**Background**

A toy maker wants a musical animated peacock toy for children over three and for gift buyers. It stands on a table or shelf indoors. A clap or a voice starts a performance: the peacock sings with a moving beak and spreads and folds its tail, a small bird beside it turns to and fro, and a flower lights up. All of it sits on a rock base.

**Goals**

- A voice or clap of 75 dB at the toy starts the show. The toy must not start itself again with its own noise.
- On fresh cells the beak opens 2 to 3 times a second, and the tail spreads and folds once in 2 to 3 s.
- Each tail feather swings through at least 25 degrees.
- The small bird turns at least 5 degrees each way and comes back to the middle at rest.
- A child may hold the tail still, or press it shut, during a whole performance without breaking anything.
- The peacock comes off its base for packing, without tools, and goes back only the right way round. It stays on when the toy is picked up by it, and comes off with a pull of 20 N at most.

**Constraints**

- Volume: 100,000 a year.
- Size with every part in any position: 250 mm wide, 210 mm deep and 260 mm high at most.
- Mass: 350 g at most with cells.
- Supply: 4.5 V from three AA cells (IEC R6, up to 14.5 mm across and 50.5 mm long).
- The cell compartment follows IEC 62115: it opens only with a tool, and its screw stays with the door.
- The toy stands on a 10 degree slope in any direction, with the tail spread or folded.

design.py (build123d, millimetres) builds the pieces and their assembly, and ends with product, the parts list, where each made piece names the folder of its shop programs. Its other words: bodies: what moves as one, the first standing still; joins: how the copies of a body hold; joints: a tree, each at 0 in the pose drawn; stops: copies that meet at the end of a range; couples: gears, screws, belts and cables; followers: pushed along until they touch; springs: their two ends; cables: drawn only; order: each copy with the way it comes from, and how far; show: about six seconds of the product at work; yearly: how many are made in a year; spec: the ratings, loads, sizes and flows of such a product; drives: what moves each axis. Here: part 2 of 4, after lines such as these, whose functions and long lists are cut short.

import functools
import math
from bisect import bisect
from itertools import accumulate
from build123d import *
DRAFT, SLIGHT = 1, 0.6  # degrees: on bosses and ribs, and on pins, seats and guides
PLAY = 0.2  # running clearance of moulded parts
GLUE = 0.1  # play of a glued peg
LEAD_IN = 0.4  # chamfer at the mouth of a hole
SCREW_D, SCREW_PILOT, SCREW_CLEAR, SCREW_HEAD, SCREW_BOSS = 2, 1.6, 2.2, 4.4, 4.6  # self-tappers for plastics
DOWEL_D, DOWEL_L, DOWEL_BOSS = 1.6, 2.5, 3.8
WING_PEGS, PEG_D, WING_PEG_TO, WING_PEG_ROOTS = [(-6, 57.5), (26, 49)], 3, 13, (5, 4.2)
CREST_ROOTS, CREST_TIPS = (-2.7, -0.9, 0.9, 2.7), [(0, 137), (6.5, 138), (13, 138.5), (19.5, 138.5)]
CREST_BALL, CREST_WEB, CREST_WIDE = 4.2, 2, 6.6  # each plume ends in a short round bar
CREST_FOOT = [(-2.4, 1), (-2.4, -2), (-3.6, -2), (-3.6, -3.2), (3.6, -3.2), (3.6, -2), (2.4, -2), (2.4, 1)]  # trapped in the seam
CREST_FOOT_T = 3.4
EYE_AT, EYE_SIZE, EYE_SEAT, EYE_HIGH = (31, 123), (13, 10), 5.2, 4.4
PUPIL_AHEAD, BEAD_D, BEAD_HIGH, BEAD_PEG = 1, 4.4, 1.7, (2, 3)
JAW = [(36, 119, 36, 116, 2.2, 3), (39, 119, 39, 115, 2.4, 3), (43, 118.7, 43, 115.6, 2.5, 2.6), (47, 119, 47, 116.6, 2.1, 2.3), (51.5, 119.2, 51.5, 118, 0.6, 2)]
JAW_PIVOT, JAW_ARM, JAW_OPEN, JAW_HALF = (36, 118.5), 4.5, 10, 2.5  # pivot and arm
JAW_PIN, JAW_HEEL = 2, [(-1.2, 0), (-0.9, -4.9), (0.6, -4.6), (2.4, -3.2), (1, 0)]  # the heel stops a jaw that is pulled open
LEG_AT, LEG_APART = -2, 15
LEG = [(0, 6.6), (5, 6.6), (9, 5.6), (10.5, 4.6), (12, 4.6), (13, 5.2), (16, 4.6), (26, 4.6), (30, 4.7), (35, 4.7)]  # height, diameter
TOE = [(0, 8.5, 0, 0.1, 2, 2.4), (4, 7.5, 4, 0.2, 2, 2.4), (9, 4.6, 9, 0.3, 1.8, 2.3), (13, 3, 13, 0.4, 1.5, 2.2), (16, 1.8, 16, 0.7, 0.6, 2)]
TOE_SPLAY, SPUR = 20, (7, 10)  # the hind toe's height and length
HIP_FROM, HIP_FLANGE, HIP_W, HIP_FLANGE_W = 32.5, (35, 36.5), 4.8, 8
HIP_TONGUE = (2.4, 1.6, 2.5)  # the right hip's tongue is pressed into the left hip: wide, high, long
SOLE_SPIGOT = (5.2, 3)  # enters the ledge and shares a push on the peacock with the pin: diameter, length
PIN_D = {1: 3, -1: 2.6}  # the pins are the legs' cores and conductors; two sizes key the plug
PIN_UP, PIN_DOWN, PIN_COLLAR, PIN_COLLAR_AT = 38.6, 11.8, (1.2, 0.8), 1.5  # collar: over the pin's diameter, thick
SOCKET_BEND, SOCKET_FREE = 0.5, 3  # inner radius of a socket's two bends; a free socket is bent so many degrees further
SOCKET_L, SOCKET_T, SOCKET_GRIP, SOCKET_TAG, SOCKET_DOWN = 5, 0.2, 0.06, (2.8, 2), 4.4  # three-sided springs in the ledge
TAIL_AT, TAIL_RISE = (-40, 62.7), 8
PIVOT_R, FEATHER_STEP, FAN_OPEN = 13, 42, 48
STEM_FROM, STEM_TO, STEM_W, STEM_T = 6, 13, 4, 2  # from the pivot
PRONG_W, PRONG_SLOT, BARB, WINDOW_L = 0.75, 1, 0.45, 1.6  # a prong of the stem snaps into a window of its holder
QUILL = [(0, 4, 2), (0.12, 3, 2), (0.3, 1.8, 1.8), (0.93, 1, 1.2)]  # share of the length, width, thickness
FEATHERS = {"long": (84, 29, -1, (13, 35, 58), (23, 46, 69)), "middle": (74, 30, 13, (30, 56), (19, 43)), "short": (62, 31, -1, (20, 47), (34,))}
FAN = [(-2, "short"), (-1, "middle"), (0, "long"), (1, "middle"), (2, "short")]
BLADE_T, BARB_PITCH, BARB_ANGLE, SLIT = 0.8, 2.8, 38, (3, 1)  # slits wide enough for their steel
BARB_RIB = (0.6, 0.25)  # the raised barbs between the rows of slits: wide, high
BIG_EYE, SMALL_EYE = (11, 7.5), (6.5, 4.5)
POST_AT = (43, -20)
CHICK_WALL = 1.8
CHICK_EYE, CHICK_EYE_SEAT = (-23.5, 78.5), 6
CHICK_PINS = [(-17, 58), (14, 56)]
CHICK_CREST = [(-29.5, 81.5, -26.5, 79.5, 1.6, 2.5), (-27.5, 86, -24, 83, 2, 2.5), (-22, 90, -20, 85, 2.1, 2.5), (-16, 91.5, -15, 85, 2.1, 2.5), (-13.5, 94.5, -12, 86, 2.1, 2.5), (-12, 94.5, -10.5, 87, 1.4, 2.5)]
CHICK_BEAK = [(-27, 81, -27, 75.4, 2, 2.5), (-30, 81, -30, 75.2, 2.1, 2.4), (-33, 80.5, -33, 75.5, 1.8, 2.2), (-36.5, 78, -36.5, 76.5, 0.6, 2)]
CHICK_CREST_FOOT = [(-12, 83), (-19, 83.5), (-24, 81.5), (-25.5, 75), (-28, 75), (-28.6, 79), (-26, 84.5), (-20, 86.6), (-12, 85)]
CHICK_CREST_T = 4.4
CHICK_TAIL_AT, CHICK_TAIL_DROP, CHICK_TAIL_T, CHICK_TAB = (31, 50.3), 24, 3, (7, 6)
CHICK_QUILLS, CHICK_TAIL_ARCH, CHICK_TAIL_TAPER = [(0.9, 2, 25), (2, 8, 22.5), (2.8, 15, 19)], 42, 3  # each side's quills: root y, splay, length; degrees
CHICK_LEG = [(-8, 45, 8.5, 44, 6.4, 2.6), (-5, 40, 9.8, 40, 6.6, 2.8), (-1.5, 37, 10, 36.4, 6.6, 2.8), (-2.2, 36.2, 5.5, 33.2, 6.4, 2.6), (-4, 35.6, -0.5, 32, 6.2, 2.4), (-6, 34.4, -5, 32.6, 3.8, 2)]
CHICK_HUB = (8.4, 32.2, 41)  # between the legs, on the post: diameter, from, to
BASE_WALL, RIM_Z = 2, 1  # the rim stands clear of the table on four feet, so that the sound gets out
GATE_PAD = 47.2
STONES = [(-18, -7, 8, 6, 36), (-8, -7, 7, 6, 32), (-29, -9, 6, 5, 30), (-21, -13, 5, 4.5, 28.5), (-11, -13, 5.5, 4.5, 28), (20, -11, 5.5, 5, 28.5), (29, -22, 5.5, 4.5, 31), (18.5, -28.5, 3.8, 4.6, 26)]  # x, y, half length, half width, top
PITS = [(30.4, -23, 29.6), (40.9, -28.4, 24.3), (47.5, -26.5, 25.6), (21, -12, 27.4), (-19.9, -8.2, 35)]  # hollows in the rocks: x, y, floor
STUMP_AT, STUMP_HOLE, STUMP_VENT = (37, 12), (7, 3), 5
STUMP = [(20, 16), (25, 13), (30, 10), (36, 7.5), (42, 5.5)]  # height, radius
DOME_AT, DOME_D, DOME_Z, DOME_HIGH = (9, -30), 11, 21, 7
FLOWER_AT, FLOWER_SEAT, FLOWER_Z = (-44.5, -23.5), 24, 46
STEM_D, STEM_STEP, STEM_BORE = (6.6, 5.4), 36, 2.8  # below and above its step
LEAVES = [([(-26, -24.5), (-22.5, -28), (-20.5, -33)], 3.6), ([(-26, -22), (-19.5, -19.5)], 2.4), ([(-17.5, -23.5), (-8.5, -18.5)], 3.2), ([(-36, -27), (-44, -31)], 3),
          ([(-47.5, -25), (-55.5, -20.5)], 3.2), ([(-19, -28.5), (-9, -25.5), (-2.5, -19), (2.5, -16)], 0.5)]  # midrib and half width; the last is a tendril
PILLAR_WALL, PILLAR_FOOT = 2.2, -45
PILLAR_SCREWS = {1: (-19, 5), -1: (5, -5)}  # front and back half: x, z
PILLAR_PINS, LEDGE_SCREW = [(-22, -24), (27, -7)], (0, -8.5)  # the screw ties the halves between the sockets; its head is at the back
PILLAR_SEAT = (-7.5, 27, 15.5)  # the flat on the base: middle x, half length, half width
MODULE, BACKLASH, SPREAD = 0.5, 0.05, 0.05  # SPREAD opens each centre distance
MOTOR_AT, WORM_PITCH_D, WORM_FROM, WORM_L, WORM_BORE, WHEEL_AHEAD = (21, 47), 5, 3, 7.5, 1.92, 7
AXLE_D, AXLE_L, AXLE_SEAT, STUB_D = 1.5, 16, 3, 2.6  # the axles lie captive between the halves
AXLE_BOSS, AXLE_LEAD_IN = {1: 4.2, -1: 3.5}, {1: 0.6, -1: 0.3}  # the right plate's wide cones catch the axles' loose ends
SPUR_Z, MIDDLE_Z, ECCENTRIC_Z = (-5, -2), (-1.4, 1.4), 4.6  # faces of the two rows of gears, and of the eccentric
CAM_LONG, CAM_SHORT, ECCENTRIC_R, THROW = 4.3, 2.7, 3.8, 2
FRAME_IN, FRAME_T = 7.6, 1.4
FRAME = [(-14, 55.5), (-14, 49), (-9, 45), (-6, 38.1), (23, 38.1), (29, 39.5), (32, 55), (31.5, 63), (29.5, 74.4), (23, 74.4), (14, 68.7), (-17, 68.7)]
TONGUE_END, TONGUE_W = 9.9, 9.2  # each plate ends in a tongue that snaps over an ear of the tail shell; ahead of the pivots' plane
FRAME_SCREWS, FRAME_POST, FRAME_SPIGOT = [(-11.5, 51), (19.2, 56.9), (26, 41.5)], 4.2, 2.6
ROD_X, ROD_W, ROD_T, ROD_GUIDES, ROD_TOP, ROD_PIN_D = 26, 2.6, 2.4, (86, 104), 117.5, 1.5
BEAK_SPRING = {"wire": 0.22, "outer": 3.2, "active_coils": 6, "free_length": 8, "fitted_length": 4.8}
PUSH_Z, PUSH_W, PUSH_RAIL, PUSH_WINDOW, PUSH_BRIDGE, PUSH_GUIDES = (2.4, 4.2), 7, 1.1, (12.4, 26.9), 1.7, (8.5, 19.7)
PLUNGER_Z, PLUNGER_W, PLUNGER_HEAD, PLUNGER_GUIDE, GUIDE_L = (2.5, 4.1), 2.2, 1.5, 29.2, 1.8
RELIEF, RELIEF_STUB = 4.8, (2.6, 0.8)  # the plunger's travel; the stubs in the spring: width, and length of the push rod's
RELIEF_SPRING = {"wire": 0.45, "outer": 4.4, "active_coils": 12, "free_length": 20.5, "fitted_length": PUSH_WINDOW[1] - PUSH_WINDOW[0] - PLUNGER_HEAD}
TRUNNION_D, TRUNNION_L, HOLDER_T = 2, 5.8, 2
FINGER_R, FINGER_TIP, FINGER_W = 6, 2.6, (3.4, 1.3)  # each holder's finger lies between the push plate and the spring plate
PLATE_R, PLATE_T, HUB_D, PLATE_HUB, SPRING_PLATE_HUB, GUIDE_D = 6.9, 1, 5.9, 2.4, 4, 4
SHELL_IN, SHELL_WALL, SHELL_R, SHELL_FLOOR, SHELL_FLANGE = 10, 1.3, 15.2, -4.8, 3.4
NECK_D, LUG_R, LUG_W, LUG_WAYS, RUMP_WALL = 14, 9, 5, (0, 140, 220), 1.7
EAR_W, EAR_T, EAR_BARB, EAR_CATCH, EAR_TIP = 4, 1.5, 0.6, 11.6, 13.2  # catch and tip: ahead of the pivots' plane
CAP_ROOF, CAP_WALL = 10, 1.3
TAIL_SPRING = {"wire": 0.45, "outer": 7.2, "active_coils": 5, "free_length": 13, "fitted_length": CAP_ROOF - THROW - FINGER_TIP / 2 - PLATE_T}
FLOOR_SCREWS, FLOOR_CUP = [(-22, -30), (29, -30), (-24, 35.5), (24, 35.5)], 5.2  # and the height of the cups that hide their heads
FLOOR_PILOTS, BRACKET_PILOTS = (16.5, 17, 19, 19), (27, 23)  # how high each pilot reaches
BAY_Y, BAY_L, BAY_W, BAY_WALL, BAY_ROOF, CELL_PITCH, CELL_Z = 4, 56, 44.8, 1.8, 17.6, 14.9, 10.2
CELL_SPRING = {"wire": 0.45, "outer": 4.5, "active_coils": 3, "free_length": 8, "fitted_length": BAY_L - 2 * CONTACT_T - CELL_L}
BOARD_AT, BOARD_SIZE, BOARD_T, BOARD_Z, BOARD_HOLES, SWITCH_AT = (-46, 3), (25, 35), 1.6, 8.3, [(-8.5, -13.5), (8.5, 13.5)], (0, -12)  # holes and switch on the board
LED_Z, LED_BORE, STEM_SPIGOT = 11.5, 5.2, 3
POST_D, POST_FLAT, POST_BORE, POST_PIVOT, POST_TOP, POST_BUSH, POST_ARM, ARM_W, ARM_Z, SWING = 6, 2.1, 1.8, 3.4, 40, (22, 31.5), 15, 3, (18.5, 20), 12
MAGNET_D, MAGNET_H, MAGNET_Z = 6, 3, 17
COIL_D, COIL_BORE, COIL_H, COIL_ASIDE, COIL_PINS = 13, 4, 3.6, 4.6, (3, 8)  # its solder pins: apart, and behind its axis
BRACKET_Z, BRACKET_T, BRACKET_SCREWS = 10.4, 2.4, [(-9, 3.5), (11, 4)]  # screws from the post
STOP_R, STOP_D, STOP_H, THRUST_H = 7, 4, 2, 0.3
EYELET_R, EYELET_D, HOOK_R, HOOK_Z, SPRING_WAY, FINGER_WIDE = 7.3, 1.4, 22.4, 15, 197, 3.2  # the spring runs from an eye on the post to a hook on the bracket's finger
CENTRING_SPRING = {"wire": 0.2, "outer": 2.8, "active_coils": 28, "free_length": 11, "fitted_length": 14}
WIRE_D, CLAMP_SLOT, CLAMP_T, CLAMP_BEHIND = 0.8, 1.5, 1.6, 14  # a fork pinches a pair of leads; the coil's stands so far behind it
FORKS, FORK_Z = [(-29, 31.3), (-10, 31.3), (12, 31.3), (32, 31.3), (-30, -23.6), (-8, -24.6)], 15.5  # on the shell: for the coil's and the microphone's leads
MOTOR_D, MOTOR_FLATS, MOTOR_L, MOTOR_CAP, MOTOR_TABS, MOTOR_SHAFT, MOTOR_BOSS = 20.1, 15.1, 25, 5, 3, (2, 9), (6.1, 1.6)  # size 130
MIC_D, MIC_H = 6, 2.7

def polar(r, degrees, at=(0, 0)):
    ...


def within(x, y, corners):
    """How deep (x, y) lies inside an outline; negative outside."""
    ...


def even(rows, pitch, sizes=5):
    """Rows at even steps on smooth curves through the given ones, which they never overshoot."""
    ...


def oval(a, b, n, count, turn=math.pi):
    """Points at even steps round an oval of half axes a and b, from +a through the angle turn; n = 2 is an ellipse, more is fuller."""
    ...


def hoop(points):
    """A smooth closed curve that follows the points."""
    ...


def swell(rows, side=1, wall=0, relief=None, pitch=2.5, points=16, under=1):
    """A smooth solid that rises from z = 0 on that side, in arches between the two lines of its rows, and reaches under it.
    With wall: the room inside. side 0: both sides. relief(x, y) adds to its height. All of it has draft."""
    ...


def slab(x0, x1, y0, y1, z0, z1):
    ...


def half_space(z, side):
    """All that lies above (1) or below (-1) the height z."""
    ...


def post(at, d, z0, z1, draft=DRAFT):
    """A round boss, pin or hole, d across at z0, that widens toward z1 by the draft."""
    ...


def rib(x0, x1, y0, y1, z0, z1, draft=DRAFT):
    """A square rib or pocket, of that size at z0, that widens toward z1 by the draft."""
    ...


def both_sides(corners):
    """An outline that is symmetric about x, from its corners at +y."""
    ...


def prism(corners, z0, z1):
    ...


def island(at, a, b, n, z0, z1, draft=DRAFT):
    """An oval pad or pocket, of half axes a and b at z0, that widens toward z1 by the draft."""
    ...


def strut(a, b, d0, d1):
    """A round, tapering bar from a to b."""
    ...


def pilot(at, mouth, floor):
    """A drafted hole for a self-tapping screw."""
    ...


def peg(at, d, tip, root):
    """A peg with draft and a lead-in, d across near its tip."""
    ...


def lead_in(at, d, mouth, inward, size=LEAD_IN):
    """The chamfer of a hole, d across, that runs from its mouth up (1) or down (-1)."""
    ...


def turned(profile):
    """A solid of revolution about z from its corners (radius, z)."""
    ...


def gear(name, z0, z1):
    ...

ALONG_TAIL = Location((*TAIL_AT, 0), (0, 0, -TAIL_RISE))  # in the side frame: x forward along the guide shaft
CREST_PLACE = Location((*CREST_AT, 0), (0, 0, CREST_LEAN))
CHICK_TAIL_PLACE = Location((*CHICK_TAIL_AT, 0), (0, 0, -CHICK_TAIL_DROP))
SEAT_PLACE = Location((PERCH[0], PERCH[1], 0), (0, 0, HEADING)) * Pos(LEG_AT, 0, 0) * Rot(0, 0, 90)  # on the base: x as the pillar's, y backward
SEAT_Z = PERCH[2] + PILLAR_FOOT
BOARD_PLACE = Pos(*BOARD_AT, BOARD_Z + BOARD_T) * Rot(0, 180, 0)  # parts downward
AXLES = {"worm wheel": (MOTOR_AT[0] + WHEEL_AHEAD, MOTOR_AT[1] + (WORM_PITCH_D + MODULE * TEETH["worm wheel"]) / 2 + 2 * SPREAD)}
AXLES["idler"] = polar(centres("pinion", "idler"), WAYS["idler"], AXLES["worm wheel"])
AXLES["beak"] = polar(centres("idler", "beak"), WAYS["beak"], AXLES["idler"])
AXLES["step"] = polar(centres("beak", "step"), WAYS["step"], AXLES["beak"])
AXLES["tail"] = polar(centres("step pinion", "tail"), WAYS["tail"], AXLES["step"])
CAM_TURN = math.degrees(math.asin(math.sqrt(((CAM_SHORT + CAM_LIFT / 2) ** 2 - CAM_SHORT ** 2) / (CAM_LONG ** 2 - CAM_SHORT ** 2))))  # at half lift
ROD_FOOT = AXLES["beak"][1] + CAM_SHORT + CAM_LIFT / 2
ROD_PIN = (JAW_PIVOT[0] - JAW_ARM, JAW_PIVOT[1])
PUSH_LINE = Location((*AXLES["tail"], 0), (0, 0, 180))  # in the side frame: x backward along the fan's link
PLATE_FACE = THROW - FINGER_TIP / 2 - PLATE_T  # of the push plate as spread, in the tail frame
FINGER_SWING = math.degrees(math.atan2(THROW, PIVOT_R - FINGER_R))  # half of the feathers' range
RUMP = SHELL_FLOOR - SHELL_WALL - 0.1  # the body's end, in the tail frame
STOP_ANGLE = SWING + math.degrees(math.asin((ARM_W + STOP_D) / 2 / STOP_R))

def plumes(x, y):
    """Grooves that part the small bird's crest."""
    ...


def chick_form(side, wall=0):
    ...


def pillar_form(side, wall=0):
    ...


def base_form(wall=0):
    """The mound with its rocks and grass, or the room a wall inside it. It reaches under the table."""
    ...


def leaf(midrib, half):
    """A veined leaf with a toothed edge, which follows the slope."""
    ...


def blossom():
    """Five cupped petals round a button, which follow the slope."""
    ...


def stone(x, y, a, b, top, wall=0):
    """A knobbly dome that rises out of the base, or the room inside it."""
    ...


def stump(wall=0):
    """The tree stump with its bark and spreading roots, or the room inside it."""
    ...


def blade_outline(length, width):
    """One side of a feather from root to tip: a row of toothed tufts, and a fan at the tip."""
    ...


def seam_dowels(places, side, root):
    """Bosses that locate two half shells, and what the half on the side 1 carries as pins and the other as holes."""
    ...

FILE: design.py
def make_crest():
    tips = [(CREST_PLACE.inverse() * Pos(*tip)).position for tip in CREST_TIPS]
    with BuildPart() as crest:
        add(prism([(CREST_ROOTS[0], 0), (CREST_ROOTS[-1], 0), *((tip.X, tip.Y) for tip in tips[::-1])], -CREST_WEB / 2, CREST_WEB / 2))
        for u, tip in zip(CREST_ROOTS, tips):
            add(strut((u, -1, 0), tip, 3, CREST_BALL - 0.6))
            bar = post((tip.X, tip.Y), CREST_BALL, -CREST_WIDE / 2, CREST_WIDE / 2, 0)
            add(bar.fillet(1.4, bar.edges().filter_by(GeomType.CIRCLE)))
        add(slab(-10, 10, -5, 0.6, -5, 5), mode=Mode.SUBTRACT)
        add(prism(CREST_FOOT, -CREST_FOOT_T / 2, CREST_FOOT_T / 2))
    return crest.part


def make_eye():
    a, b = EYE_SIZE[0] / 2, EYE_SIZE[1] / 2
    with BuildPart() as eye:
        add(Solid.make_loft([hoop([(u, v, EYE_HIGH * rise) for u, v in oval(a * size, b * size, 2, 48, 2 * math.pi)[:-1]])
                             for rise, size in even([(0, 1), (0.45, 0.98), (0.7, 0.87), (0.9, 0.63), (1, 0.36)], 0.1, 2)]))
        add([post((PUPIL_AHEAD, 0), BEAD_D + GLUE, EYE_HIGH - 0.8, EYE_HIGH + 1, 0), post((PUPIL_AHEAD, 0), BEAD_PEG[0] + GLUE, -1, EYE_HIGH, 0)], mode=Mode.SUBTRACT)
    return eye.part


def make_eye_bead():
    r, peg = BEAD_D / 2, BEAD_PEG[0] / 2
    with BuildPart() as bead:
        with BuildSketch(Plane.XZ):
            with BuildLine():
                Polyline((0, BEAD_HIGH), (0, -BEAD_PEG[1]), (peg - 0.3, -BEAD_PEG[1]), (peg, 0.3 - BEAD_PEG[1]), (peg, 0), (r, 0))
                TangentArc((0, BEAD_HIGH), (r, 0), tangent=(1, 0))
            make_face()
        revolve(axis=Axis.Z)
    return bead.part


def make_jaw():
    """Its weight opens it; the rod's pin bears on its arm and shuts it."""
    arm = (-JAW_HALF, -ROD_T / 2 - PLAY)
    with BuildPart() as jaw:
        add(Rot(0, 0, -JAW_OPEN) * Pos(-JAW_PIVOT[0], -JAW_PIVOT[1]) * swell(JAW, 0, pitch=1, points=10))
        Cylinder(JAW_PIN / 2 + 1.1, 2 * JAW_HALF)
        add(prism(JAW_HEEL, -2, 2))
        with BuildSketch(Plane.XY.offset(arm[0])):
            Polygon((0, -1.8), (0, 1.2), (-2, 0.6), (-2.8, -ROD_PIN_D / 2), (-JAW_ARM - 1.2, -ROD_PIN_D / 2), (-JAW_ARM - 1.2, -1.8), align=None)
        extrude(amount=arm[1] - arm[0])
        Cylinder((JAW_PIN + PLAY) / 2, 10, mode=Mode.SUBTRACT)
    return jaw.part


def sole_pocket():
    """Cores out the root of the toes from below."""
    return rib(-1.1, 1.1, -6, -3.2, 5.2, -1, 2)


def hip_tongue(side):
    """The tongue on the right hip, or its seat in the left one, with their lead-ins; z runs to the bird's left."""
    (wide, high, long), middle, seam = HIP_TONGUE, (HIP_FROM + HIP_FLANGE[1]) / 2, -side * LEG_APART / 2
    tight = 0.03 * (side > 0)
    section = (middle - high / 2 + tight, middle + high / 2 - tight, tight - wide / 2, wide / 2 - tight)
    if side > 0:
        return [slab(*section, seam, seam + long + 0.3), rib(*section, seam + 0.3, seam - 0.1, 45)]
    return [slab(*section, seam - 1, seam + long - 0.3), rib(*section, seam + long - 0.3, seam + long, -45)]


def leg(side):
    """x to the bird's left, y up from the sole, z forward."""
    upright = Rot(-90, 0, 0)
    with BuildPart() as part:
        add(upright * turned([(0, 0), *((d / 2, high) for high, d in LEG), (0, LEG[-1][0])]))
        add(upright * peg((0, 0), SOLE_SPIGOT[0] - 0.06, -SOLE_SPIGOT[1], 0))
        for splay in (-TOE_SPLAY, 0, TOE_SPLAY):
            add(Rot(0, splay - 90, 0) * Pos(0.5 if splay else 1.5, 0) * swell(TOE, 0, pitch=1.2, points=8))
        add(strut((0, SPUR[0], 0), (0, SPUR[0], -SPUR[1]), 3.4, 2))
        with Locations((0, SPUR[0], -SPUR[1])):
            Sphere(1.05)
        for low, wide in ((HIP_FROM, HIP_W), (HIP_FLANGE[0], HIP_FLANGE_W)):  # the hip and its flange reach to the seam
            add(Plane.YZ * rib(low, HIP_FLANGE[1], -wide / 2, wide / 2, 0, -side * LEG_APART / 2, -SLIGHT))
        add(slab(0, side * HIP_W / 2, *HIP_FLANGE, -HIP_FLANGE_W / 2, HIP_FLANGE_W / 2))
        add([Plane.YZ * shape for shape in hip_tongue(side)], mode=Mode.SUBTRACT if side > 0 else Mode.ADD)
        add([upright * turned(pin_profile(side)), upright * sole_pocket()], mode=Mode.SUBTRACT)
    return part.part


def make_leg_left():
    return leg(1)


def make_leg_right():
    return leg(-1)


def pin_profile(side):
    r, collar, low, high = PIN_D[side] / 2, (PIN_D[side] + PIN_COLLAR[0]) / 2, PIN_COLLAR_AT, PIN_COLLAR_AT + PIN_COLLAR[1]
    return [(0, -PIN_DOWN), (r - 0.4, -PIN_DOWN), (r, 0.7 - PIN_DOWN), (r, low), (collar, low), (collar, high), (r, high), (r, PIN_UP - 0.3), (r - 0.2, PIN_UP), (0, PIN_UP)]


def revolved(profile):
    with BuildPart() as part:
        with BuildSketch(Plane.XZ):
            Polygon(*profile, align=None)
        revolve(axis=Axis.Z)
    return part.part


def make_thick_pin():
    return revolved(pin_profile(1))


def make_thin_pin():
    return revolved(pin_profile(-1))


def socket_bore(side):
    return (PIN_D[side] - SOCKET_GRIP) / 2


def socket_side(side):
    """The length of each of a socket's three flats."""
    return 2 * (socket_bore(side) - SOCKET_BEND) * math.tan(math.radians(60))


def three_sided(side, grow):
    """A socket's inside grown by so much: a triangle with round corners, one of them toward +x."""
    corners = Wire.make_polygon([polar(2 * (socket_bore(side) - SOCKET_BEND), 120 * k) for k in range(3)])
    return Face(corners.offset_2d(SOCKET_BEND + grow))


def socket(side):
    """A strip bent to a triangle that is a little closer than the pin. Its corners bear on the ledge's ribs; one is open, and ends in a solder tag."""
    r, open_corner = socket_bore(side), (2 * (socket_bore(side) - SOCKET_BEND), 0)
    with BuildPart() as clip:
        with BuildSketch():
            add(three_sided(side, SOCKET_T))
            add(three_sided(side, 0), mode=Mode.SUBTRACT)
            Polygon(open_corner, polar(3, -60, open_corner), polar(3, 60, open_corner), align=None, mode=Mode.SUBTRACT)
        extrude(amount=SOCKET_L)
        add(Rot(0, 0, 60) * slab(r, r + SOCKET_T, 0, -socket_side(side) / 2 - SOCKET_TAG[0], SOCKET_L - SOCKET_TAG[1], SOCKET_L))
    return clip.part


def make_wide_socket():
    return socket(1)


def make_narrow_socket():
    return socket(-1)


# ======== Gearbox
def motor_ribs(side):
    """Ribs of one gearbox half that hold the motor's front, back and flats."""
    x, y = MOTOR_AT
    back, flat, root = x - MOTOR_L - 0.15, MOTOR_FLATS / 2 + 0.1, side * (FRAME_IN + 0.1)
    return [rib(x + 0.1, x + 1.3, y - 5, y + 5, side * (MOTOR_BOSS[0] / 2 + 0.1), root, SLIGHT),
            *(rib(back - 1.2, back, y + way * 2.2, y + way * 6, side * 4, root, SLIGHT) for way in (-1, 1)),
            rib(x - 19, x - 4, y - flat - 1.1, y - flat, side * 4, root, SLIGHT), rib(x - 12, x - 6, y + flat, y + flat + 1.1, side * 4, root, SLIGHT)]


def link_guides(side):
    """The left plate has open channels for the push rod's rails and for the plunger; lands on the right plate close them."""
    ribs, cuts = [], []
    for at, wide, (low, high) in [*((at, PUSH_W, PUSH_Z) for at in PUSH_GUIDES), (PLUNGER_GUIDE, PLUNGER_W, PLUNGER_Z)]:
        half, ends, spring = wide / 2 + 0.15, (at - 1, at + GUIDE_L + 1), RELIEF_SPRING["outer"] / 2 + PLAY
        ribs.append(rib(at, at + GUIDE_L, -half - 1.1, half + 1.1, high + (0.15 if side > 0 else 0.05), side * FRAME_IN, SLIGHT))
        if side < 0:
            cuts += [slab(*ends, -half, half, low - 0.15, high + 1), rib(*ends, -half, half, high - 0.4, high + 0.2, 35)]
        if at in PUSH_GUIDES:
            cuts.append(slab(*ends, -spring, spring, (low + high) / 2 - spring, (low + high) / 2 + spring))
    return [PUSH_LINE * shape for shape in ribs], [PUSH_LINE * shape for shape in cuts]


def gearbox_half(side):
    faces = {"worm wheel": (SPUR_Z[0], MIDDLE_Z[1]), "beak": (SPUR_Z[0], MIDDLE_Z[1]), "step": (SPUR_Z[0], MIDDLE_Z[1] + 0.2), "tail": (MIDDLE_Z[0], ECCENTRIC_Z)}
    window = math.sqrt((MOTOR_D / 2) ** 2 - FRAME_IN ** 2) + 0.05
    tongue, (guides, channels) = [tuple((ALONG_TAIL * Pos(TONGUE_END, way * TONGUE_W / 2)).position)[:2] for way in (1, -1)], link_guides(side)
    with BuildPart() as half:
        with BuildSketch(Plane.XY.offset(side * FRAME_IN)) as outline:
            Polygon(*FRAME, *tongue, align=None)
            fillet(outline.vertices(), 2.5)
            with Locations((MOTOR_AT[0] - MOTOR_L / 2, MOTOR_AT[1])):
                Rectangle(MOTOR_L + 0.1, 2 * window, mode=Mode.SUBTRACT)
            with Locations(*WING_PEGS):
                Circle(FRAME_SPIGOT / 2, mode=Mode.SUBTRACT)
            with Locations((LEG_AT, PIN_UP - 2)):  # clears the leg's pin
                Circle(2.5, mode=Mode.SUBTRACT)
            with Locations(ALONG_TAIL * Pos((EAR_CATCH + EAR_TIP) / 2, 0)):
                Rectangle(EAR_TIP - EAR_CATCH + PLAY, EAR_W + 2 * PLAY, mode=Mode.SUBTRACT)
        extrude(amount=FRAME_T, dir=(0, 0, side))
        add([lead_in(at, FRAME_SPIGOT, side * (FRAME_IN + FRAME_T), -side) for at in WING_PEGS], mode=Mode.SUBTRACT)
        add(motor_ribs(side) + guides)
        add(channels, mode=Mode.SUBTRACT)
        for name, (left, right) in faces.items():
            face = right if side > 0 else left
            add(post(AXLES[name], AXLE_BOSS[side], face + side * PLAY, side * FRAME_IN))
            add(lead_in(AXLES[name], AXLE_D + GLUE, face + side * PLAY, side, AXLE_LEAD_IN[side]), mode=Mode.SUBTRACT)
            add(post(AXLES[name], AXLE_D + GLUE, side * (AXLE_L / 2 + 0.1 * (side > 0)), face, 0), mode=Mode.SUBTRACT)
            if abs(face) < AXLE_L / 2 - AXLE_SEAT:  # a long boss is eased ahead of the seat
                add(post(AXLES[name], AXLE_D + GLUE + 0.02, side * (AXLE_L / 2 - AXLE_SEAT), face, SLIGHT), mode=Mode.SUBTRACT)
        if side > 0:  # collars that find the two outer posts
            seat, mouth = (FRAME_POST - 0.1) / 2, FRAME_IN - 1.2
            add([Pos(*at) * turned([(seat, FRAME_IN), (seat, mouth + LEAD_IN), (seat + LEAD_IN, mouth), (seat + 1, mouth), (seat + 1, FRAME_IN)]) for at in FRAME_SCREWS[::2]])
            add([post(at, SCREW_CLEAR, 0, 10, 0) for at in FRAME_SCREWS], mode=Mode.SUBTRACT)
        else:  # the idler's stub, and the posts
            add([post(AXLES["idler"], STUB_D + 1.2, SPUR_Z[0] - PLAY, -FRAME_IN), peg(AXLES["idler"], STUB_D - 0.06, MIDDLE_Z[0] - 0.4, SPUR_Z[0] - PLAY)])
            for at in FRAME_SCREWS:
                add(post(at, FRAME_POST - 0.2, FRAME_IN, -FRAME_IN, SLIGHT))
                add([pilot(at, FRAME_IN, 0), post(at, 2, 0, -10, SLIGHT)], mode=Mode.SUBTRACT)
    return half.part


def make_gearbox_right():
    return gearbox_half(1)


def make_gearbox_left():
    return gearbox_half(-1)


def make_worm():
    """Single start, right hand, along z from the motor's front; a crest faces the wheel. It is pressed on until its bore bottoms on the shaft."""
    lead, r = math.pi * MODULE, WORM_PITCH_D / 2
    gap = lambda at: lead / 4 + BACKLASH / 2 + (at - r) * math.tan(math.radians(20))
    low, high = r - 1.2 * MODULE, r + MODULE + 0.1
    groove = Solid.sweep(Face(Wire.make_polygon([(low, 0, -gap(low)), (high, 0, -gap(high)), (high, 0, gap(high)), (low, 0, gap(low))])), Edge.make_helix(lead, lead, r), is_frenet=True)
    with BuildPart() as worm:
        add(post((0, 0), WORM_PITCH_D + 2 * MODULE, WORM_FROM, WORM_FROM + WORM_L, 0))
        for turn in range(-4, 3):
            add(Pos(0, 0, WHEEL_AHEAD + (turn + 0.25) * lead) * groove, mode=Mode.SUBTRACT)
        add([post((0, 0), WORM_BORE, 0, MOTOR_SHAFT[1], 0), post((0, 0), WORM_BORE, WORM_FROM + 0.3, WORM_FROM - 0.1, 40)], mode=Mode.SUBTRACT)
    return worm.part


def axle_bore():
    return post((0, 0), AXLE_D + PLAY, -10, 10, 0)


def make_worm_wheel():
    with BuildPart() as wheel:
        add(gear("worm wheel", *MIDDLE_Z))
        add(gear("pinion", SPUR_Z[0], MIDDLE_Z[0]))
        add(axle_bore(), mode=Mode.SUBTRACT)
    return wheel.part


def make_idler():
    with BuildPart() as wheel:
        add(gear("idler", *SPUR_Z))
        add(post((0, 0), STUB_D + 2.2, SPUR_Z[1], MIDDLE_Z[0] - PLAY, 0))
        add(post((0, 0), STUB_D + PLAY, -10, 10, 0), mode=Mode.SUBTRACT)
    return wheel.part


def make_beak_gear():
    with BuildPart() as wheel:
        add(gear("beak", *SPUR_Z))
        with BuildSketch(Plane.XY.offset(SPUR_Z[1])):  # two lobes: the beak opens twice a turn
            Ellipse(CAM_LONG, CAM_SHORT, rotation=CAM_TURN)
        extrude(amount=MIDDLE_Z[1] - SPUR_Z[1])
        add(axle_bore(), mode=Mode.SUBTRACT)
    return wheel.part


def make_step_gear():
    with BuildPart() as wheel:
        add(gear("step", *SPUR_Z))
        add(gear("step pinion", SPUR_Z[1], MIDDLE_Z[1] + 0.2))
        add(axle_bore(), mode=Mode.SUBTRACT)
    return wheel.part


def make_tail_gear():
    with BuildPart() as wheel:
        add(gear("tail", *MIDDLE_Z))
        add(post((-THROW, 0), 2 * ECCENTRIC_R, MIDDLE_Z[1], ECCENTRIC_Z, 0))
        add([axle_bore(), post((-THROW - 1.2, 0), 2.6, 0, ECCENTRIC_Z + 1, 0)], mode=Mode.SUBTRACT)
    return wheel.part


def make_beak_rod():
    left, right = ROD_X - ROD_W / 2, ROD_X + ROD_W / 2
    with BuildPart() as rod:
        with BuildSketch():
            Polygon((ROD_X - 3, ROD_FOOT), (ROD_X + 3, ROD_FOOT), (ROD_X + 3, ROD_FOOT + 1.2), (right, ROD_FOOT + 3), (right, ROD_TOP - 4), (ROD_X + 3, ROD_TOP - 2.4),
                    (ROD_PIN[0] + 0.9, ROD_PIN[1] - 0.9), (ROD_PIN[0] - 0.9, ROD_PIN[1] + 0.9), (ROD_X + 3.2, ROD_TOP), (ROD_X - 1.7, ROD_TOP), (ROD_X - 1.7, ROD_TOP - 1), (left, ROD_TOP - 2),
                    (left, ROD_FOOT + 3), (ROD_X - 3, ROD_FOOT + 1.2), align=None)
            with Locations(ROD_PIN):
                Circle(1.3)
        extrude(amount=ROD_T / 2, both=True)
        add(post(ROD_PIN, ROD_PIN_D, 0, -JAW_HALF - 0.1, 0))
    return rod.part


def make_push_rod():
    """A flat frame that the eccentric pushes; a bridge under the plunger ties its rails at the rear."""
    pad, (front, rear), half, slot = THROW + ECCENTRIC_R, PUSH_WINDOW, PUSH_W / 2, (PLUNGER_W + 0.3) / 2
    stub, inside = RELIEF_STUB[0] / 2, half - PUSH_RAIL
    with BuildPart() as rod:
        with BuildSketch(Plane.XY.offset(PUSH_Z[0])):
            Polygon(*both_sides([(pad, half), (rear + PUSH_BRIDGE, half), (rear + PUSH_BRIDGE, slot), (rear, slot), (rear, inside), (front, inside), (front, stub), (front + RELIEF_STUB[1], stub - 0.4)]), align=None)
        extrude(amount=PUSH_Z[1] - PUSH_Z[0])
        add(slab(rear, rear + PUSH_BRIDGE, -half, half, PUSH_Z[0] - 1.2, PUSH_Z[0]))
    return rod.part


def make_plunger():
    """Its round tip bears on the push plate."""
    rear, head, half, stub = PUSH_WINDOW[1], PUSH_W / 2 - PUSH_RAIL - 0.15, PLUNGER_W / 2, RELIEF_STUB[0] / 2
    front, rise = PUSH_WINDOW[0] + RELIEF_STUB[1] + RELIEF, math.radians(TAIL_RISE)
    tip = AXLES["tail"][0] - TAIL_AT[0] - (AXLES["tail"][1] - TAIL_AT[1]) * math.tan(rise) + (PLATE_FACE - half) / math.cos(rise)
    with BuildPart() as plunger:
        with BuildSketch(Plane.XY.offset(PLUNGER_Z[0])):
            Polygon(*both_sides([(front, stub - 0.4), (front + 0.8, stub), (rear - PLUNGER_HEAD, stub), (rear - PLUNGER_HEAD, head), (rear, head), (rear, half), (tip, half)]), align=None)
            with Locations((tip, 0)):
                Circle(half)
        extrude(amount=PLUNGER_Z[1] - PLUNGER_Z[0])
    return plunger.part


def coil_spring(sizes):
    with BuildPart() as spring:
        with BuildSketch():
            Circle(sizes["outer"] / 2)
            Circle(sizes["outer"] / 2 - sizes["wire"], mode=Mode.SUBTRACT)
        extrude(amount=sizes["fitted_length"])
    return spring.part


def make_beak_spring():
    return coil_spring(BEAK_SPRING)


def make_tail_spring():
    return coil_spring(TAIL_SPRING)


def make_relief_spring():
    return coil_spring(RELIEF_SPRING)


def make_centring_spring():
    return coil_spring(CENTRING_SPRING)


def make_cell_spring():
    return coil_spring(CELL_SPRING)


# ======== Tail
def holder_slots(z0, z1):
    return [Rot(0, 0, k * FEATHER_STEP) * rib(SHELL_IN - 2, SHELL_R + 1, -HOLDER_T / 2 - 0.15, HOLDER_T / 2 + 0.15, z0, z1, SLIGHT) for k, _ in FAN]


def lug_windows():
    """Windows in the tail shell's floor, through which the backs of its lugs and barbs are formed."""
    inside, lug, barb = post((0, 0), NECK_D - 0.2, -3, -12, SLIGHT), RUMP - RUMP_WALL - 0.25, FRAME_IN + EAR_BARB + 0.3
    sizes = [*((way, LUG_R + 0.2, LUG_W) for way in LUG_WAYS), *((way, barb, EAR_W) for way in (90, 270))]
    return [*(Rot(0, 0, way) * slab(0, far, -wide / 2 - 0.2, wide / 2 + 0.2, lug, SHELL_FLOOR + 0.5).cut(inside) for way, far, wide in sizes),
            *(Rot(0, 0, way) * rib(FRAME_IN - 0.1, barb - 0.1, -EAR_W / 2 - 0.1, EAR_W / 2 + 0.1, -EAR_CATCH, lug, SLIGHT) for way in (90, 270))]


def plunger_hole():
    """Where the plunger passes the tail shell's floor at a slant; it is chamfered on the outside."""
    floor, rise = SHELL_FLOOR - SHELL_WALL, math.radians(TAIL_RISE)
    up = lambda z: (AXLES["tail"][1] - TAIL_AT[1]) / math.cos(rise) - z * math.tan(rise)
    section = (up(SHELL_FLOOR) - PLUNGER_W / 2 - PLAY, up(floor) + PLUNGER_W / 2 + PLAY, -PLUNGER_Z[1] - PLAY, -PLUNGER_Z[0] + PLAY)
    return [slab(*section, floor, SHELL_FLOOR + 1), rib(*section, floor + LEAD_IN, floor - 0.1, 45)]


def make_tail_shell():
    rim, floor, lug = (TRUNNION_D + PLAY) / 2, SHELL_FLOOR - SHELL_WALL, RUMP - RUMP_WALL - 0.25
    end, out, neck, shaft = lug - 1.5, SHELL_IN + SHELL_WALL, NECK_D / 2, GUIDE_D / 2
    with BuildPart() as shell:
        with BuildSketch(Plane.XZ):
            Polygon((0, CAP_ROOF), (0, floor), (neck - SHELL_WALL, floor), (neck - SHELL_WALL + 0.06, end), (neck - 0.04, end), (neck, floor), (out - 0.1, floor), (out, rim - SHELL_FLANGE),
                    (SHELL_R - 0.06, rim - SHELL_FLANGE), (SHELL_R, rim), (SHELL_IN + 0.1, rim), (SHELL_IN, SHELL_FLOOR), (shaft, SHELL_FLOOR), (shaft - 0.15, CAP_ROOF - 0.3), (shaft - 0.4, CAP_ROOF), align=None)
        revolve(axis=Axis.Z)
        add([Rot(0, 0, way) * slab(neck - 0.8, LUG_R, -LUG_W / 2, LUG_W / 2, end, lug) for way in LUG_WAYS])
        ramp_cut = Plane.XZ * prism([(FRAME_IN - 0.5, -EAR_TIP - 0.1), (FRAME_IN + EAR_BARB + 0.2, -EAR_CATCH - 0.1), (FRAME_IN + 2, -EAR_TIP - 0.1)], -EAR_W, EAR_W)
        add([Rot(0, 0, way) * rib(FRAME_IN - 0.1 - EAR_T, FRAME_IN + EAR_BARB, -EAR_W / 2, EAR_W / 2, -EAR_TIP, lug, SLIGHT).cut(ramp_cut) for way in (90, 270)])
        add(slab(-neck - 1.2, -neck + 0.5, -1, 1, lug, floor))  # key
        add(lug_windows() + holder_slots(-3.6, 3), mode=Mode.SUBTRACT)
        add([Rot(0, 0, k * FEATHER_STEP) * slab(PIVOT_R - rim, PIVOT_R + rim, -(TRUNNION_L + PLAY) / 2, (TRUNNION_L + PLAY) / 2, -rim, 3) for k, _ in FAN], mode=Mode.SUBTRACT)
        add(plunger_hole(), mode=Mode.SUBTRACT)
        add([pilot((0, 0), CAP_ROOF, CAP_ROOF - 6), post((-PIVOT_R, 0), DOWEL_D + GLUE, rim - 2.3, 3, 0)], mode=Mode.SUBTRACT)
    return shell.part


def make_tail_cap():
    rim, shaft = (TRUNNION_D + PLAY) / 2, GUIDE_D / 2
    with BuildPart() as cap:
        with BuildSketch(Plane.XZ):
            with BuildLine():
                Polyline((SHELL_IN - 0.2, CAP_ROOF - 3.8), (SHELL_IN, rim), (SHELL_R, rim), (SHELL_R - 0.3, rim + CAP_WALL), (SHELL_IN + CAP_WALL, rim + CAP_WALL), (SHELL_IN + CAP_WALL - 0.2, CAP_ROOF - 3.6))
                RadiusArc((SHELL_IN + CAP_WALL - 0.2, CAP_ROOF - 3.6), (5, CAP_ROOF + CAP_WALL), -6.4)
                Polyline((5, CAP_ROOF + CAP_WALL), (SCREW_CLEAR / 2, CAP_ROOF + CAP_WALL), (SCREW_CLEAR / 2, CAP_ROOF), (5, CAP_ROOF))
                RadiusArc((5, CAP_ROOF), (SHELL_IN - 0.2, CAP_ROOF - 3.8), 5.1)
            make_face()
        revolve(axis=Axis.Z)
        add(holder_slots(4.2, 0), mode=Mode.SUBTRACT)
        add(post((-PIVOT_R, 0), DOWEL_D, rim - 2, rim, 0))
    return cap.part


def sliding_plate(hub):
    """A disc with a hub behind it, which slides on the guide shaft."""
    bore = (GUIDE_D + 0.1) / 2
    return revolved([(bore + 0.3, 0), (PLATE_R, 0), (PLATE_R, PLATE_T), (HUB_D / 2 + 0.05, PLATE_T), (HUB_D / 2, PLATE_T + hub), (bore, PLATE_T + hub), (bore + 0.05, 0.3)])


def make_push_plate():
    return sliding_plate(PLATE_HUB)


def make_spring_plate():
    return sliding_plate(SPRING_PLATE_HUB)


def holder_windows(grow=0):
    return [slab(STEM_FROM - grow, STEM_FROM + WINDOW_L + grow, -STEM_T / 2 - grow, STEM_T / 2 + grow, way * STEM_W / 2, way * STEM_W) for way in (-1, 1)]

def make_feather_holder():
    reach = math.hypot(THROW, PIVOT_R - FINGER_R)
    with BuildPart() as holder:
        with BuildSketch():
            Circle(2)
            with Locations((STEM_FROM / 2, 0)):
                Rectangle(STEM_FROM, 3)
            with Locations(Rot(0, 0, 270 - FAN_OPEN + FINGER_SWING)):
                Polygon((0, -FINGER_W[0] / 2), (reach, -FINGER_W[1] / 2), (reach, FINGER_W[1] / 2), (0, FINGER_W[0] / 2), align=None)
                with Locations((reach, 0)):
                    Circle(FINGER_TIP / 2)
        extrude(amount=HOLDER_T / 2, both=True)
        Cylinder(TRUNNION_D / 2, TRUNNION_L)
        with BuildSketch():
            with Locations(((STEM_FROM - 1 + STEM_TO) / 2, 0)):
                RectangleRounded(STEM_TO - STEM_FROM + 1, STEM_T + 2, 0.5)
        extrude(amount=STEM_W / 2 + 1, both=True)
        add([slab(STEM_FROM, STEM_TO + 1, -STEM_T / 2, STEM_T / 2, -STEM_W / 2, STEM_W / 2), *holder_windows()], mode=Mode.SUBTRACT)
    return holder.part


def feather(name):
    """The blade lies flat along x with its eyes upward; the stem is kinked against it."""
    length, width, kink, big, small = FEATHERS[name]
    outline = both_sides(blade_outline(length, width))
    eyes = [(x, 0, *BIG_EYE, 0) for x in big] + [(x, way * 0.23 * width, *SMALL_EYE, way * 22) for x in small for way in (-1, 1)]
    clear = lambda u, v, gap: within(u, v, outline) > gap and all(math.hypot((u - ex) / (a / 2 + 0.5), (v - ey) / (b / 2 + 0.5)) > 1 for ex, ey, a, b, _ in eyes)
    slits, barbs = [], []
    for row in range(round(length / BARB_PITCH) + 1):
        root = row * BARB_PITCH - 6
        for step in range(6):
            middle = polar(3 + (step + row % 2 / 2) * (SLIT[0] + 0.7) + SLIT[0] / 2, BARB_ANGLE, (root, 0))
            corners = [polar(SLIT[k % 2] / 2, BARB_ANGLE + 90 * k, middle) for k in range(4)]
            if all(clear(u, v, 0.7) for u, v in corners):
                slits += [Wire.make_polygon([(u, way * v) for u, v in corners]) for way in (-1, 1)]
        start = (root + BARB_PITCH / 2, 0)
        reach = next(far for far in range(40) if within(*polar(far + 1, BARB_ANGLE, start), outline) < 0.7)
        if row % 2 and reach > 4:
            corners = [polar(BARB_RIB[0] / 2, BARB_ANGLE + turn, polar(far, BARB_ANGLE, start)) for far, turn in ((0.5, -90), (reach, -90), (reach, 90), (0.5, 90))]
            barbs += [prism([(u, way * v) for u, v in corners], 0, BLADE_T / 2 + BARB_RIB[1]) for way in (-1, 1)]
    w, t = (STEM_W - GLUE) / 2, STEM_T / 2 - 0.02
    end, slot = polar(t, 90 - abs(kink), polar(STEM_FROM - STEM_TO - 1, kink))[0], w - PRONG_W - PRONG_SLOT
    ledge = end + WINDOW_L - 0.15 - 2 * t * math.sin(math.radians(abs(kink)))
    stem = [(0.5, -w), (0.5, w), (ledge, w), (ledge, w + BARB), (ledge - 0.2, w + BARB), (end, w - 0.05), (end, w - PRONG_W), (-0.5, w - PRONG_W), (-0.5, slot), (end, slot), (end, 0.3 - w), (end + 0.5, -w)]
    with BuildPart() as part:
        add(Solid.extrude(Pos(0, 0, -BLADE_T / 2) * Face(Wire.make_polygon(outline), slits), (0, 0, BLADE_T)))
        add(Solid.make_loft([Wire.make_polygon([(at * length, u * wide / 2, v * thick / 2) for u, v in ((-1, -1), (1, -1), (1, 1), (-1, 1))]) for at, wide, thick in QUILL], ruled=True))
        add(barbs)
        add(prism(stem, -5, 5) & Rot(0, -kink, 0) * slab(-20, 20, -5, 5, -t, t))
        for rise, size, back in ((0.5, 1, 0), (0.9, 0.42, 0.2)):  # raised eyes and their pupils
            with BuildSketch() as spots:
                for x, y, a, b, turn in eyes:
                    with Locations(polar(-back * a, turn, (x, y))):
                        Ellipse(size * (a if size == 1 else b * 1.1) / 2, size * b / 2, rotation=turn)
            extrude(spots.sketch, BLADE_T / 2 + rise)
    return part.part


def make_long_feather():
    return feather("long")


def make_middle_feather():
    return feather("middle")


def make_short_feather():
    return feather("short")


# ======== Small bird
def chick_openings(side):
    """What opens on the seam: slots for crest and tail, the flatted seat for the post, and a pocket that cores the leg."""
    inner = [(x + GLUE / 2, y - GLUE / 2) for x, y in CHICK_CREST_FOOT[:5]]
    return [prism([*inner, (-33, inner[-1][1]), (-33, 90), (-9, 90), (-9, 85)], -side, side * (CHICK_CREST_T + GLUE) / 2),
            CHICK_TAIL_PLACE * slab(-CHICK_TAB[0] - 0.2, 3, -(CHICK_TAIL_T + GLUE) / 2, (CHICK_TAIL_T + GLUE) / 2, -side, side * (CHICK_TAB[1] + GLUE) / 2),
            Rot(-90, 0, 0) * post_head(GLUE), Rot(-90, 0, 0) * lead_in((0, 0), POST_D - 0.2, CHICK_HUB[1], 1), rib(3.8, 6.6, 36.4, 42.5, side * 3.6, -side, 3)]


def chick_half(side):
    bosses, dowels = seam_dowels(CHICK_PINS, side, 15)
    with BuildPart() as room:
        add(chick_form(side, CHICK_WALL))
        add(bosses + [post(CHICK_EYE, BEAD_D + 1.6, side * (CHICK_EYE_SEAT - 2.6), side * 12), rib(26.5, 40, 40, 60, -3 * side, side * 8)], mode=Mode.SUBTRACT)
    with BuildPart() as half:
        add(chick_form(side))
        add(swell(CHICK_LEG, side, pitch=0.8, under=0.5))
        add(strut((0, CHICK_HUB[1], 0), (0, CHICK_HUB[2], 0), CHICK_HUB[0], CHICK_HUB[0]))
        add(half_space(0, -side), mode=Mode.SUBTRACT)
        add(room.part, mode=Mode.SUBTRACT)
        add(chick_openings(side), mode=Mode.SUBTRACT)
        add([post(CHICK_EYE, BEAD_D + GLUE, side * CHICK_EYE_SEAT, side * 12, 0), post(CHICK_EYE, BEAD_PEG[0] + GLUE, side * 2.6, side * 12, 0)], mode=Mode.SUBTRACT)
        add(dowels, mode=Mode.ADD if side > 0 else Mode.SUBTRACT)
    return half.part


def make_small_bird_left():
    return chick_half(1)


def make_small_bird_right():
    return chick_half(-1)


def make_small_bird_crest():
    with BuildPart() as crest:
        add(prism(CHICK_CREST_FOOT, -CHICK_CREST_T / 2, CHICK_CREST_T / 2))
        add(swell(CHICK_CREST, 0, relief=plumes, pitch=0.7, points=24))
        add(swell(CHICK_BEAK, 0, pitch=0.8, points=10))
        add(prism([(-38, 76.7), (-31, 77.1), (-31, 77.5), (-38, 77.7)], -3, 3), mode=Mode.SUBTRACT)  # the line of the beak
    return crest.part


def under_chick_tail(lift=0, far=40):
    """All that lies below the tail's arch: flat over its tab, sloping down on both sides."""
    half, z = CHICK_TAB[1] / 2, lift - CHICK_TAIL_T / 2
    low = z - (12 - half) * math.tan(math.radians(CHICK_TAIL_ARCH))
    return Plane.YZ * prism([(-half, z), (half, z), (12, low), (far, low), (far, -far), (-far, -far), (-far, low), (-12, low)], -far, far)


def make_small_bird_tail():
    quills = [((1.5, way * y), way * splay, length) for y, splay, length in CHICK_QUILLS for way in (-1, 1)]
    slope, taper = (math.tan(math.radians(angle)) for angle in (CHICK_TAIL_ARCH, CHICK_TAIL_TAPER))
    sunk = lambda x, y: (x, y, CHICK_TAIL_T / 2 - x * taper - (0.8 + (abs(y) - CHICK_TAB[1] / 2) * slope if abs(y) > CHICK_TAB[1] / 2 else 0.55))
    with BuildPart() as tail:
        with BuildSketch(Plane.XY.offset(-15)):
            for root, splay, length in quills:
                with Locations(polar(length / 2, splay, root)):
                    SlotOverall(length - 1, 3.2, rotation=splay)
        extrude(amount=20)
        add(Rot(0, CHICK_TAIL_TAPER, 0) * under_chick_tail(CHICK_TAIL_T), mode=Mode.INTERSECT)
        add([strut(*(sunk(*polar(far, splay, root)) for far in (0.36 * length, length - 1.6)), 1.7, 1.7) for root, splay, length in quills])  # the quills' shafts
        add(under_chick_tail(), mode=Mode.SUBTRACT)
        add(slab(-CHICK_TAB[0], 5, -CHICK_TAB[1] / 2, CHICK_TAB[1] / 2, -CHICK_TAIL_T / 2, CHICK_TAIL_T / 2))
    return tail.part


def post_head(play=0):
    """The flatted end of the post that carries the small bird."""
    return post((0, 0), POST_D - 0.5 + play, POST_TOP, POST_BUSH[1] - 1, SLIGHT) & rib(-5, POST_FLAT + play / 2, -5, 5, POST_TOP, 0, SLIGHT)


def make_rocking_post():
    """A tube that stands on the bracket's pivot; the web under its arm meets the stops."""
    foot, cup, middle = BRACKET_Z + BRACKET_T + THRUST_H, MAGNET_D / 2 + 1, sum(ARM_Z) / 2
    with BuildPart() as part:
        add(turned([(0, foot), (POST_D / 2 - 0.07, foot), (POST_D / 2, ARM_Z[0]), (POST_D / 2 + 0.9, ARM_Z[0]), (POST_D / 2 + 0.9, ARM_Z[1]),
                    (POST_D / 2 + 0.8, POST_BUSH[0] - 0.4), (POST_D / 2, POST_BUSH[0] - 0.4), (POST_D / 2 - 0.11, POST_BUSH[1]), (0, POST_BUSH[1])]))
        add(post_head())
        add([slab(-ARM_W / 2 - 0.1, ARM_W / 2 + 0.1, 0, POST_ARM, *ARM_Z), rib(0.02 - ARM_W / 2, ARM_W / 2 - 0.02, 0, STOP_R + 1, foot + 0.1, ARM_Z[0], SLIGHT)])
        add([Rot(0, 0, SPRING_WAY) * slab(0, EYELET_R, -EYELET_D / 2 - 1, EYELET_D / 2 + 1, *ARM_Z), post(polar(EYELET_R, SPRING_WAY), EYELET_D + 2, *ARM_Z, 0)])
        add(post(polar(EYELET_R, SPRING_WAY), EYELET_D, *ARM_Z, 0), mode=Mode.SUBTRACT)
        add(post((0, POST_ARM), 2 * cup, MAGNET_Z + 0.6, MAGNET_Z + MAGNET_H + 1, 0))
        add(post((0, POST_ARM), MAGNET_D + GLUE, MAGNET_Z - 1, MAGNET_Z + MAGNET_H, 0), mode=Mode.SUBTRACT)
        add([post((0, 0), POST_PIVOT + PLAY - 0.06, middle, foot - 1, SLIGHT), post((0, 0), POST_BORE, middle, POST_TOP + 1, SLIGHT)], mode=Mode.SUBTRACT)
    return part.part


def fork(slot_end, tip, root):
    """A post whose slot, open at its tip, pinches a pair of leads that run along x."""
    inward, half = math.copysign(1, root - tip), CLAMP_SLOT / 2
    slot = [(half, slot_end), (half, tip + inward * 0.6), (half + 0.5, tip - inward * 0.1)]
    return rib(-CLAMP_T / 2, CLAMP_T / 2, -half - 1.3, half + 1.3, tip, root, SLIGHT).cut(Plane.YZ * prism(slot + [(-y, z) for y, z in slot[::-1]], -3, 3))


def spring_hook():
    """Stands at the end of the bracket's finger, with its barb away from the post."""
    back, barb = HOOK_R + 1.4, HOOK_Z + 0.7
    return Rot(0, 0, SPRING_WAY) * (Plane.XZ * prism([(HOOK_R, BRACKET_Z), (back, BRACKET_Z), (back, barb), (back + 0.8, barb), (back + 0.8, barb + 0.5), (back + 0.2, barb + 1.2), (HOOK_R + 0.6, barb + 1.2), (HOOK_R, HOOK_Z)], -0.7, 0.7))


def make_coil_bracket():
    top, coil, clamp = BRACKET_Z + BRACKET_T, (COIL_ASIDE, POST_ARM), (COIL_ASIDE, POST_ARM + CLAMP_BEHIND)
    with BuildPart() as bracket:
        with BuildSketch(Plane.XY.offset(BRACKET_Z)):
            with Locations((0, 0), *BRACKET_SCREWS):
                Circle(3.4)
            with Locations(coil):
                Circle(COIL_D / 2 + 0.5)
            with Locations(clamp):
                Circle(2.6)
            make_hull()
            with Locations(Rot(0, 0, SPRING_WAY)):
                Rectangle(HOOK_R + 1.4, FINGER_WIDE, align=(Align.MIN, Align.CENTER))
            with Locations(*BRACKET_SCREWS):
                Circle(SCREW_CLEAR / 2, mode=Mode.SUBTRACT)
        extrude(amount=BRACKET_T)
        add([post((0, 0), POST_PIVOT + 1.4, top + THRUST_H, top, 0), peg((0, 0), POST_PIVOT - 0.06, top + 4, top), post(coil, COIL_BORE - GLUE, top + 2.8, top, 0)])
        add([post(polar(STOP_R, 90 + way * STOP_ANGLE), STOP_D - 0.02, top + STOP_H, top, SLIGHT) for way in (-1, 1)])
        add([spring_hook(), Pos(*clamp) * Rot(0, 0, 90) * fork(top + 1, top + 3.6, top)])
    return bracket.part


# ======== Pillar and base
def socket_place(side):
    """In the pillar's frame: z up from the socket's foot, x outward."""
    return Pos(side * LEG_APART / 2, -SOCKET_DOWN - SOCKET_L) * Rot(-90, 0, 0) * Rot(0, 0, 90 - 90 * side)


def socket_seats():
    """Seats in the ledge's seam: for the leg's spigot, two guides for its pin, and between them a pocket in which the socket floats."""
    seats, top, floor, spigot = [], SOCKET_DOWN + SOCKET_L, SOCKET_DOWN + SOCKET_L - SOLE_SPIGOT[1] - PLAY, (SOLE_SPIGOT[0] + GLUE) / 2
    for side in (1, -1):
        guide = (PIN_D[side] + PLAY) / 2
        profile = [(0, top + 2), (spigot + 2 + LEAD_IN, top + 2), (spigot, top - LEAD_IN), (spigot, floor), (guide + LEAD_IN, floor), (guide, floor - LEAD_IN), (guide, top - PIN_DOWN), (0, top - PIN_DOWN)]
        seats += [socket_place(side) * turned(profile), socket_place(side) * Solid.extrude(three_sided(side, SOCKET_T + 0.15), (0, 0, SOCKET_L))]
    return seats


def pillar_pilot(side):
    x, z = PILLAR_SCREWS[side]
    return strut((x, PILLAR_FOOT - 1, z), (x, PILLAR_FOOT + 7, z), SCREW_PILOT, SCREW_PILOT)


def pillar_half(side):
    bosses, dowels = seam_dowels(PILLAR_PINS, side, 18)
    x, shelf = PILLAR_SCREWS[side][0], -SOCKET_DOWN - SOCKET_L
    with BuildPart() as room:
        add(pillar_form(side, PILLAR_WALL))
        add(bosses + [rib(x - 2.1, x + 2.1, PILLAR_FOOT - 5, PILLAR_FOOT + 8, side * 2.8, side * 16, SLIGHT)], mode=Mode.SUBTRACT)
        add([rib(way * LEG_APART / 2 - 4, way * LEG_APART / 2 + 4, 0.2 - SOCKET_DOWN, 3, -3 * side, side * 18, SLIGHT) for way in (1, -1)], mode=Mode.SUBTRACT)
        add([rib(way * (LEG_APART / 2 - 2.9), way * (LEG_APART / 2 + 3.9), shelf - 1.4, shelf + 1.6, -3 * side, side * 18, SLIGHT) for way in (1, -1)], mode=Mode.SUBTRACT)
        add([rib(-LEG_APART / 2, LEG_APART / 2, shelf - 1.4, shelf, -3 * side, side * 18, SLIGHT), post(LEDGE_SCREW, SCREW_BOSS if side > 0 else SCREW_HEAD + 2, -3 * side, side * 18, SLIGHT)], mode=Mode.SUBTRACT)
    with BuildPart() as half:
        add(pillar_form(side))
        add([half_space(0, -side), slab(-60, 60, PILLAR_FOOT - 10, PILLAR_FOOT, -30, 30)], mode=Mode.SUBTRACT)
        add(room.part, mode=Mode.SUBTRACT)
        add(socket_seats() + [pillar_pilot(side)], mode=Mode.SUBTRACT)
        add([pilot(LEDGE_SCREW, -1, 11)] if side > 0 else [post(LEDGE_SCREW, SCREW_CLEAR, -3, 1, 0), post(LEDGE_SCREW, SCREW_HEAD - 0.2, -PILLAR_WALL, -20, SLIGHT)], mode=Mode.SUBTRACT)
        add(dowels, mode=Mode.ADD if side > 0 else Mode.SUBTRACT)
    return half.part


def make_pillar_front():
    return pillar_half(1)


def make_pillar_back():
    return pillar_half(-1)


def pillar_seat(grow, z0, z1):
    return SEAT_PLACE * island((PILLAR_SEAT[0], 0), PILLAR_SEAT[1] + grow, PILLAR_SEAT[2] + grow, 2.6, z0, z1, 2)


def bracket_screws():
    return [(POST_AT[0] + x, POST_AT[1] + y) for x, y in BRACKET_SCREWS]


def base_holes():
    """The holes through the base shell."""
    return [SEAT_PLACE * post((PILLAR_SEAT[0], 0), 6, SEAT_Z + 1, 18), *(SEAT_PLACE * post((x, -z), SCREW_CLEAR, SEAT_Z + 1, 18) for x, z in PILLAR_SCREWS.values()),
            post(POST_AT, POST_D + 0.02, POST_BUSH[1] + 1, 18, SLIGHT), post(DOME_AT, MIC_D + 0.05, DOME_Z + 1, 12, SLIGHT), post(FLOWER_AT, LED_BORE, 8, 30, 0),
            post(FLOWER_AT, LED_BORE + 0.01, FLOWER_SEAT - STEM_SPIGOT, 8, SLIGHT), post(STUMP_AT, STUMP_VENT, STUMP[-1][0], 30, SLIGHT)]


def base_pockets():
    """What the outside's steel sinks into the base shell."""
    return [pillar_seat(0, SEAT_Z, 45), post(STUMP_AT, STUMP_HOLE[0], STUMP[-1][0] - STUMP_HOLE[1], 45, 8), post(DOME_AT, DOME_D + PLAY + GLUE, DOME_Z, 30),
            *(post((x, y), 1.8, floor, floor + 3.4, 25) for x, y, floor in PITS)]


def make_base_shell():
    with BuildPart() as room:
        add(base_form(BASE_WALL))
        add([stump(BASE_WALL), *(stone(*sizes, BASE_WALL) for sizes in STONES)])
        add(pillar_seat(-BASE_WALL - 0.6, SEAT_Z - BASE_WALL, 18))
        add(pillar_seat(BASE_WALL, SEAT_Z - BASE_WALL + 0.1, 45), mode=Mode.SUBTRACT)
        add([post(at, SCREW_BOSS, FLOOR_CUP, 40, SLIGHT) for at in FLOOR_SCREWS] + [post(at, SCREW_BOSS, BRACKET_Z + BRACKET_T, 40, SLIGHT) for at in bracket_screws()], mode=Mode.SUBTRACT)
        add([post(POST_AT, POST_D + 3, POST_BUSH[0], 40), post(FLOWER_AT, LED_BORE + 2.8, LED_Z + 1, 30), post(DOME_AT, DOME_D + 2.4, DOME_Z - 2.4, 30)], mode=Mode.SUBTRACT)
        add([Pos(*at) * fork(FORK_Z + 1, FORK_Z - 2.2, 34) for at in FORKS], mode=Mode.SUBTRACT)
    with BuildPart() as shell:
        add(base_form())
        add([stump(), *(stone(*sizes) for sizes in STONES)])
        add([pillar_seat(-0.6, SEAT_Z + 1, 20), post(POST_AT, POST_D + 3.4, POST_BUSH[1], 24, 10), post(FLOWER_AT, STEM_D[0] + 1.4, FLOWER_SEAT, 14, 6),
             post(DOME_AT, DOME_D + 2.4, DOME_Z + 1.2, 15, 12)])
        for shape in (*(leaf(*sizes) for sizes in LEAVES), blossom()):
            add(shape)
        add(rib(-2.5, 2.5, GATE_PAD - 1.6, GATE_PAD, RIM_Z + 1.8, 0))  # flat for the gate at the back of the rim
        add(half_space(RIM_Z, -1), mode=Mode.SUBTRACT)
        add(room.part, mode=Mode.SUBTRACT)
        add(base_pockets(), mode=Mode.SUBTRACT)
        add(base_holes(), mode=Mode.SUBTRACT)
        add([pilot(at, FLOOR_CUP, top) for at, top in zip(FLOOR_SCREWS, FLOOR_PILOTS)], mode=Mode.SUBTRACT)
        add([pilot(at, BRACKET_Z + BRACKET_T, top) for at, top in zip(bracket_screws(), BRACKET_PILOTS)], mode=Mode.SUBTRACT)
    return shell.part


def board_posts():
    return [tuple((BOARD_PLACE * Pos(*at)).position)[:2] for at in BOARD_HOLES]


def bay_room():
    return rib(-BAY_L / 2, BAY_L / 2, BAY_Y - BAY_W / 2, BAY_Y + BAY_W / 2, BAY_ROOF, 0, SLIGHT)
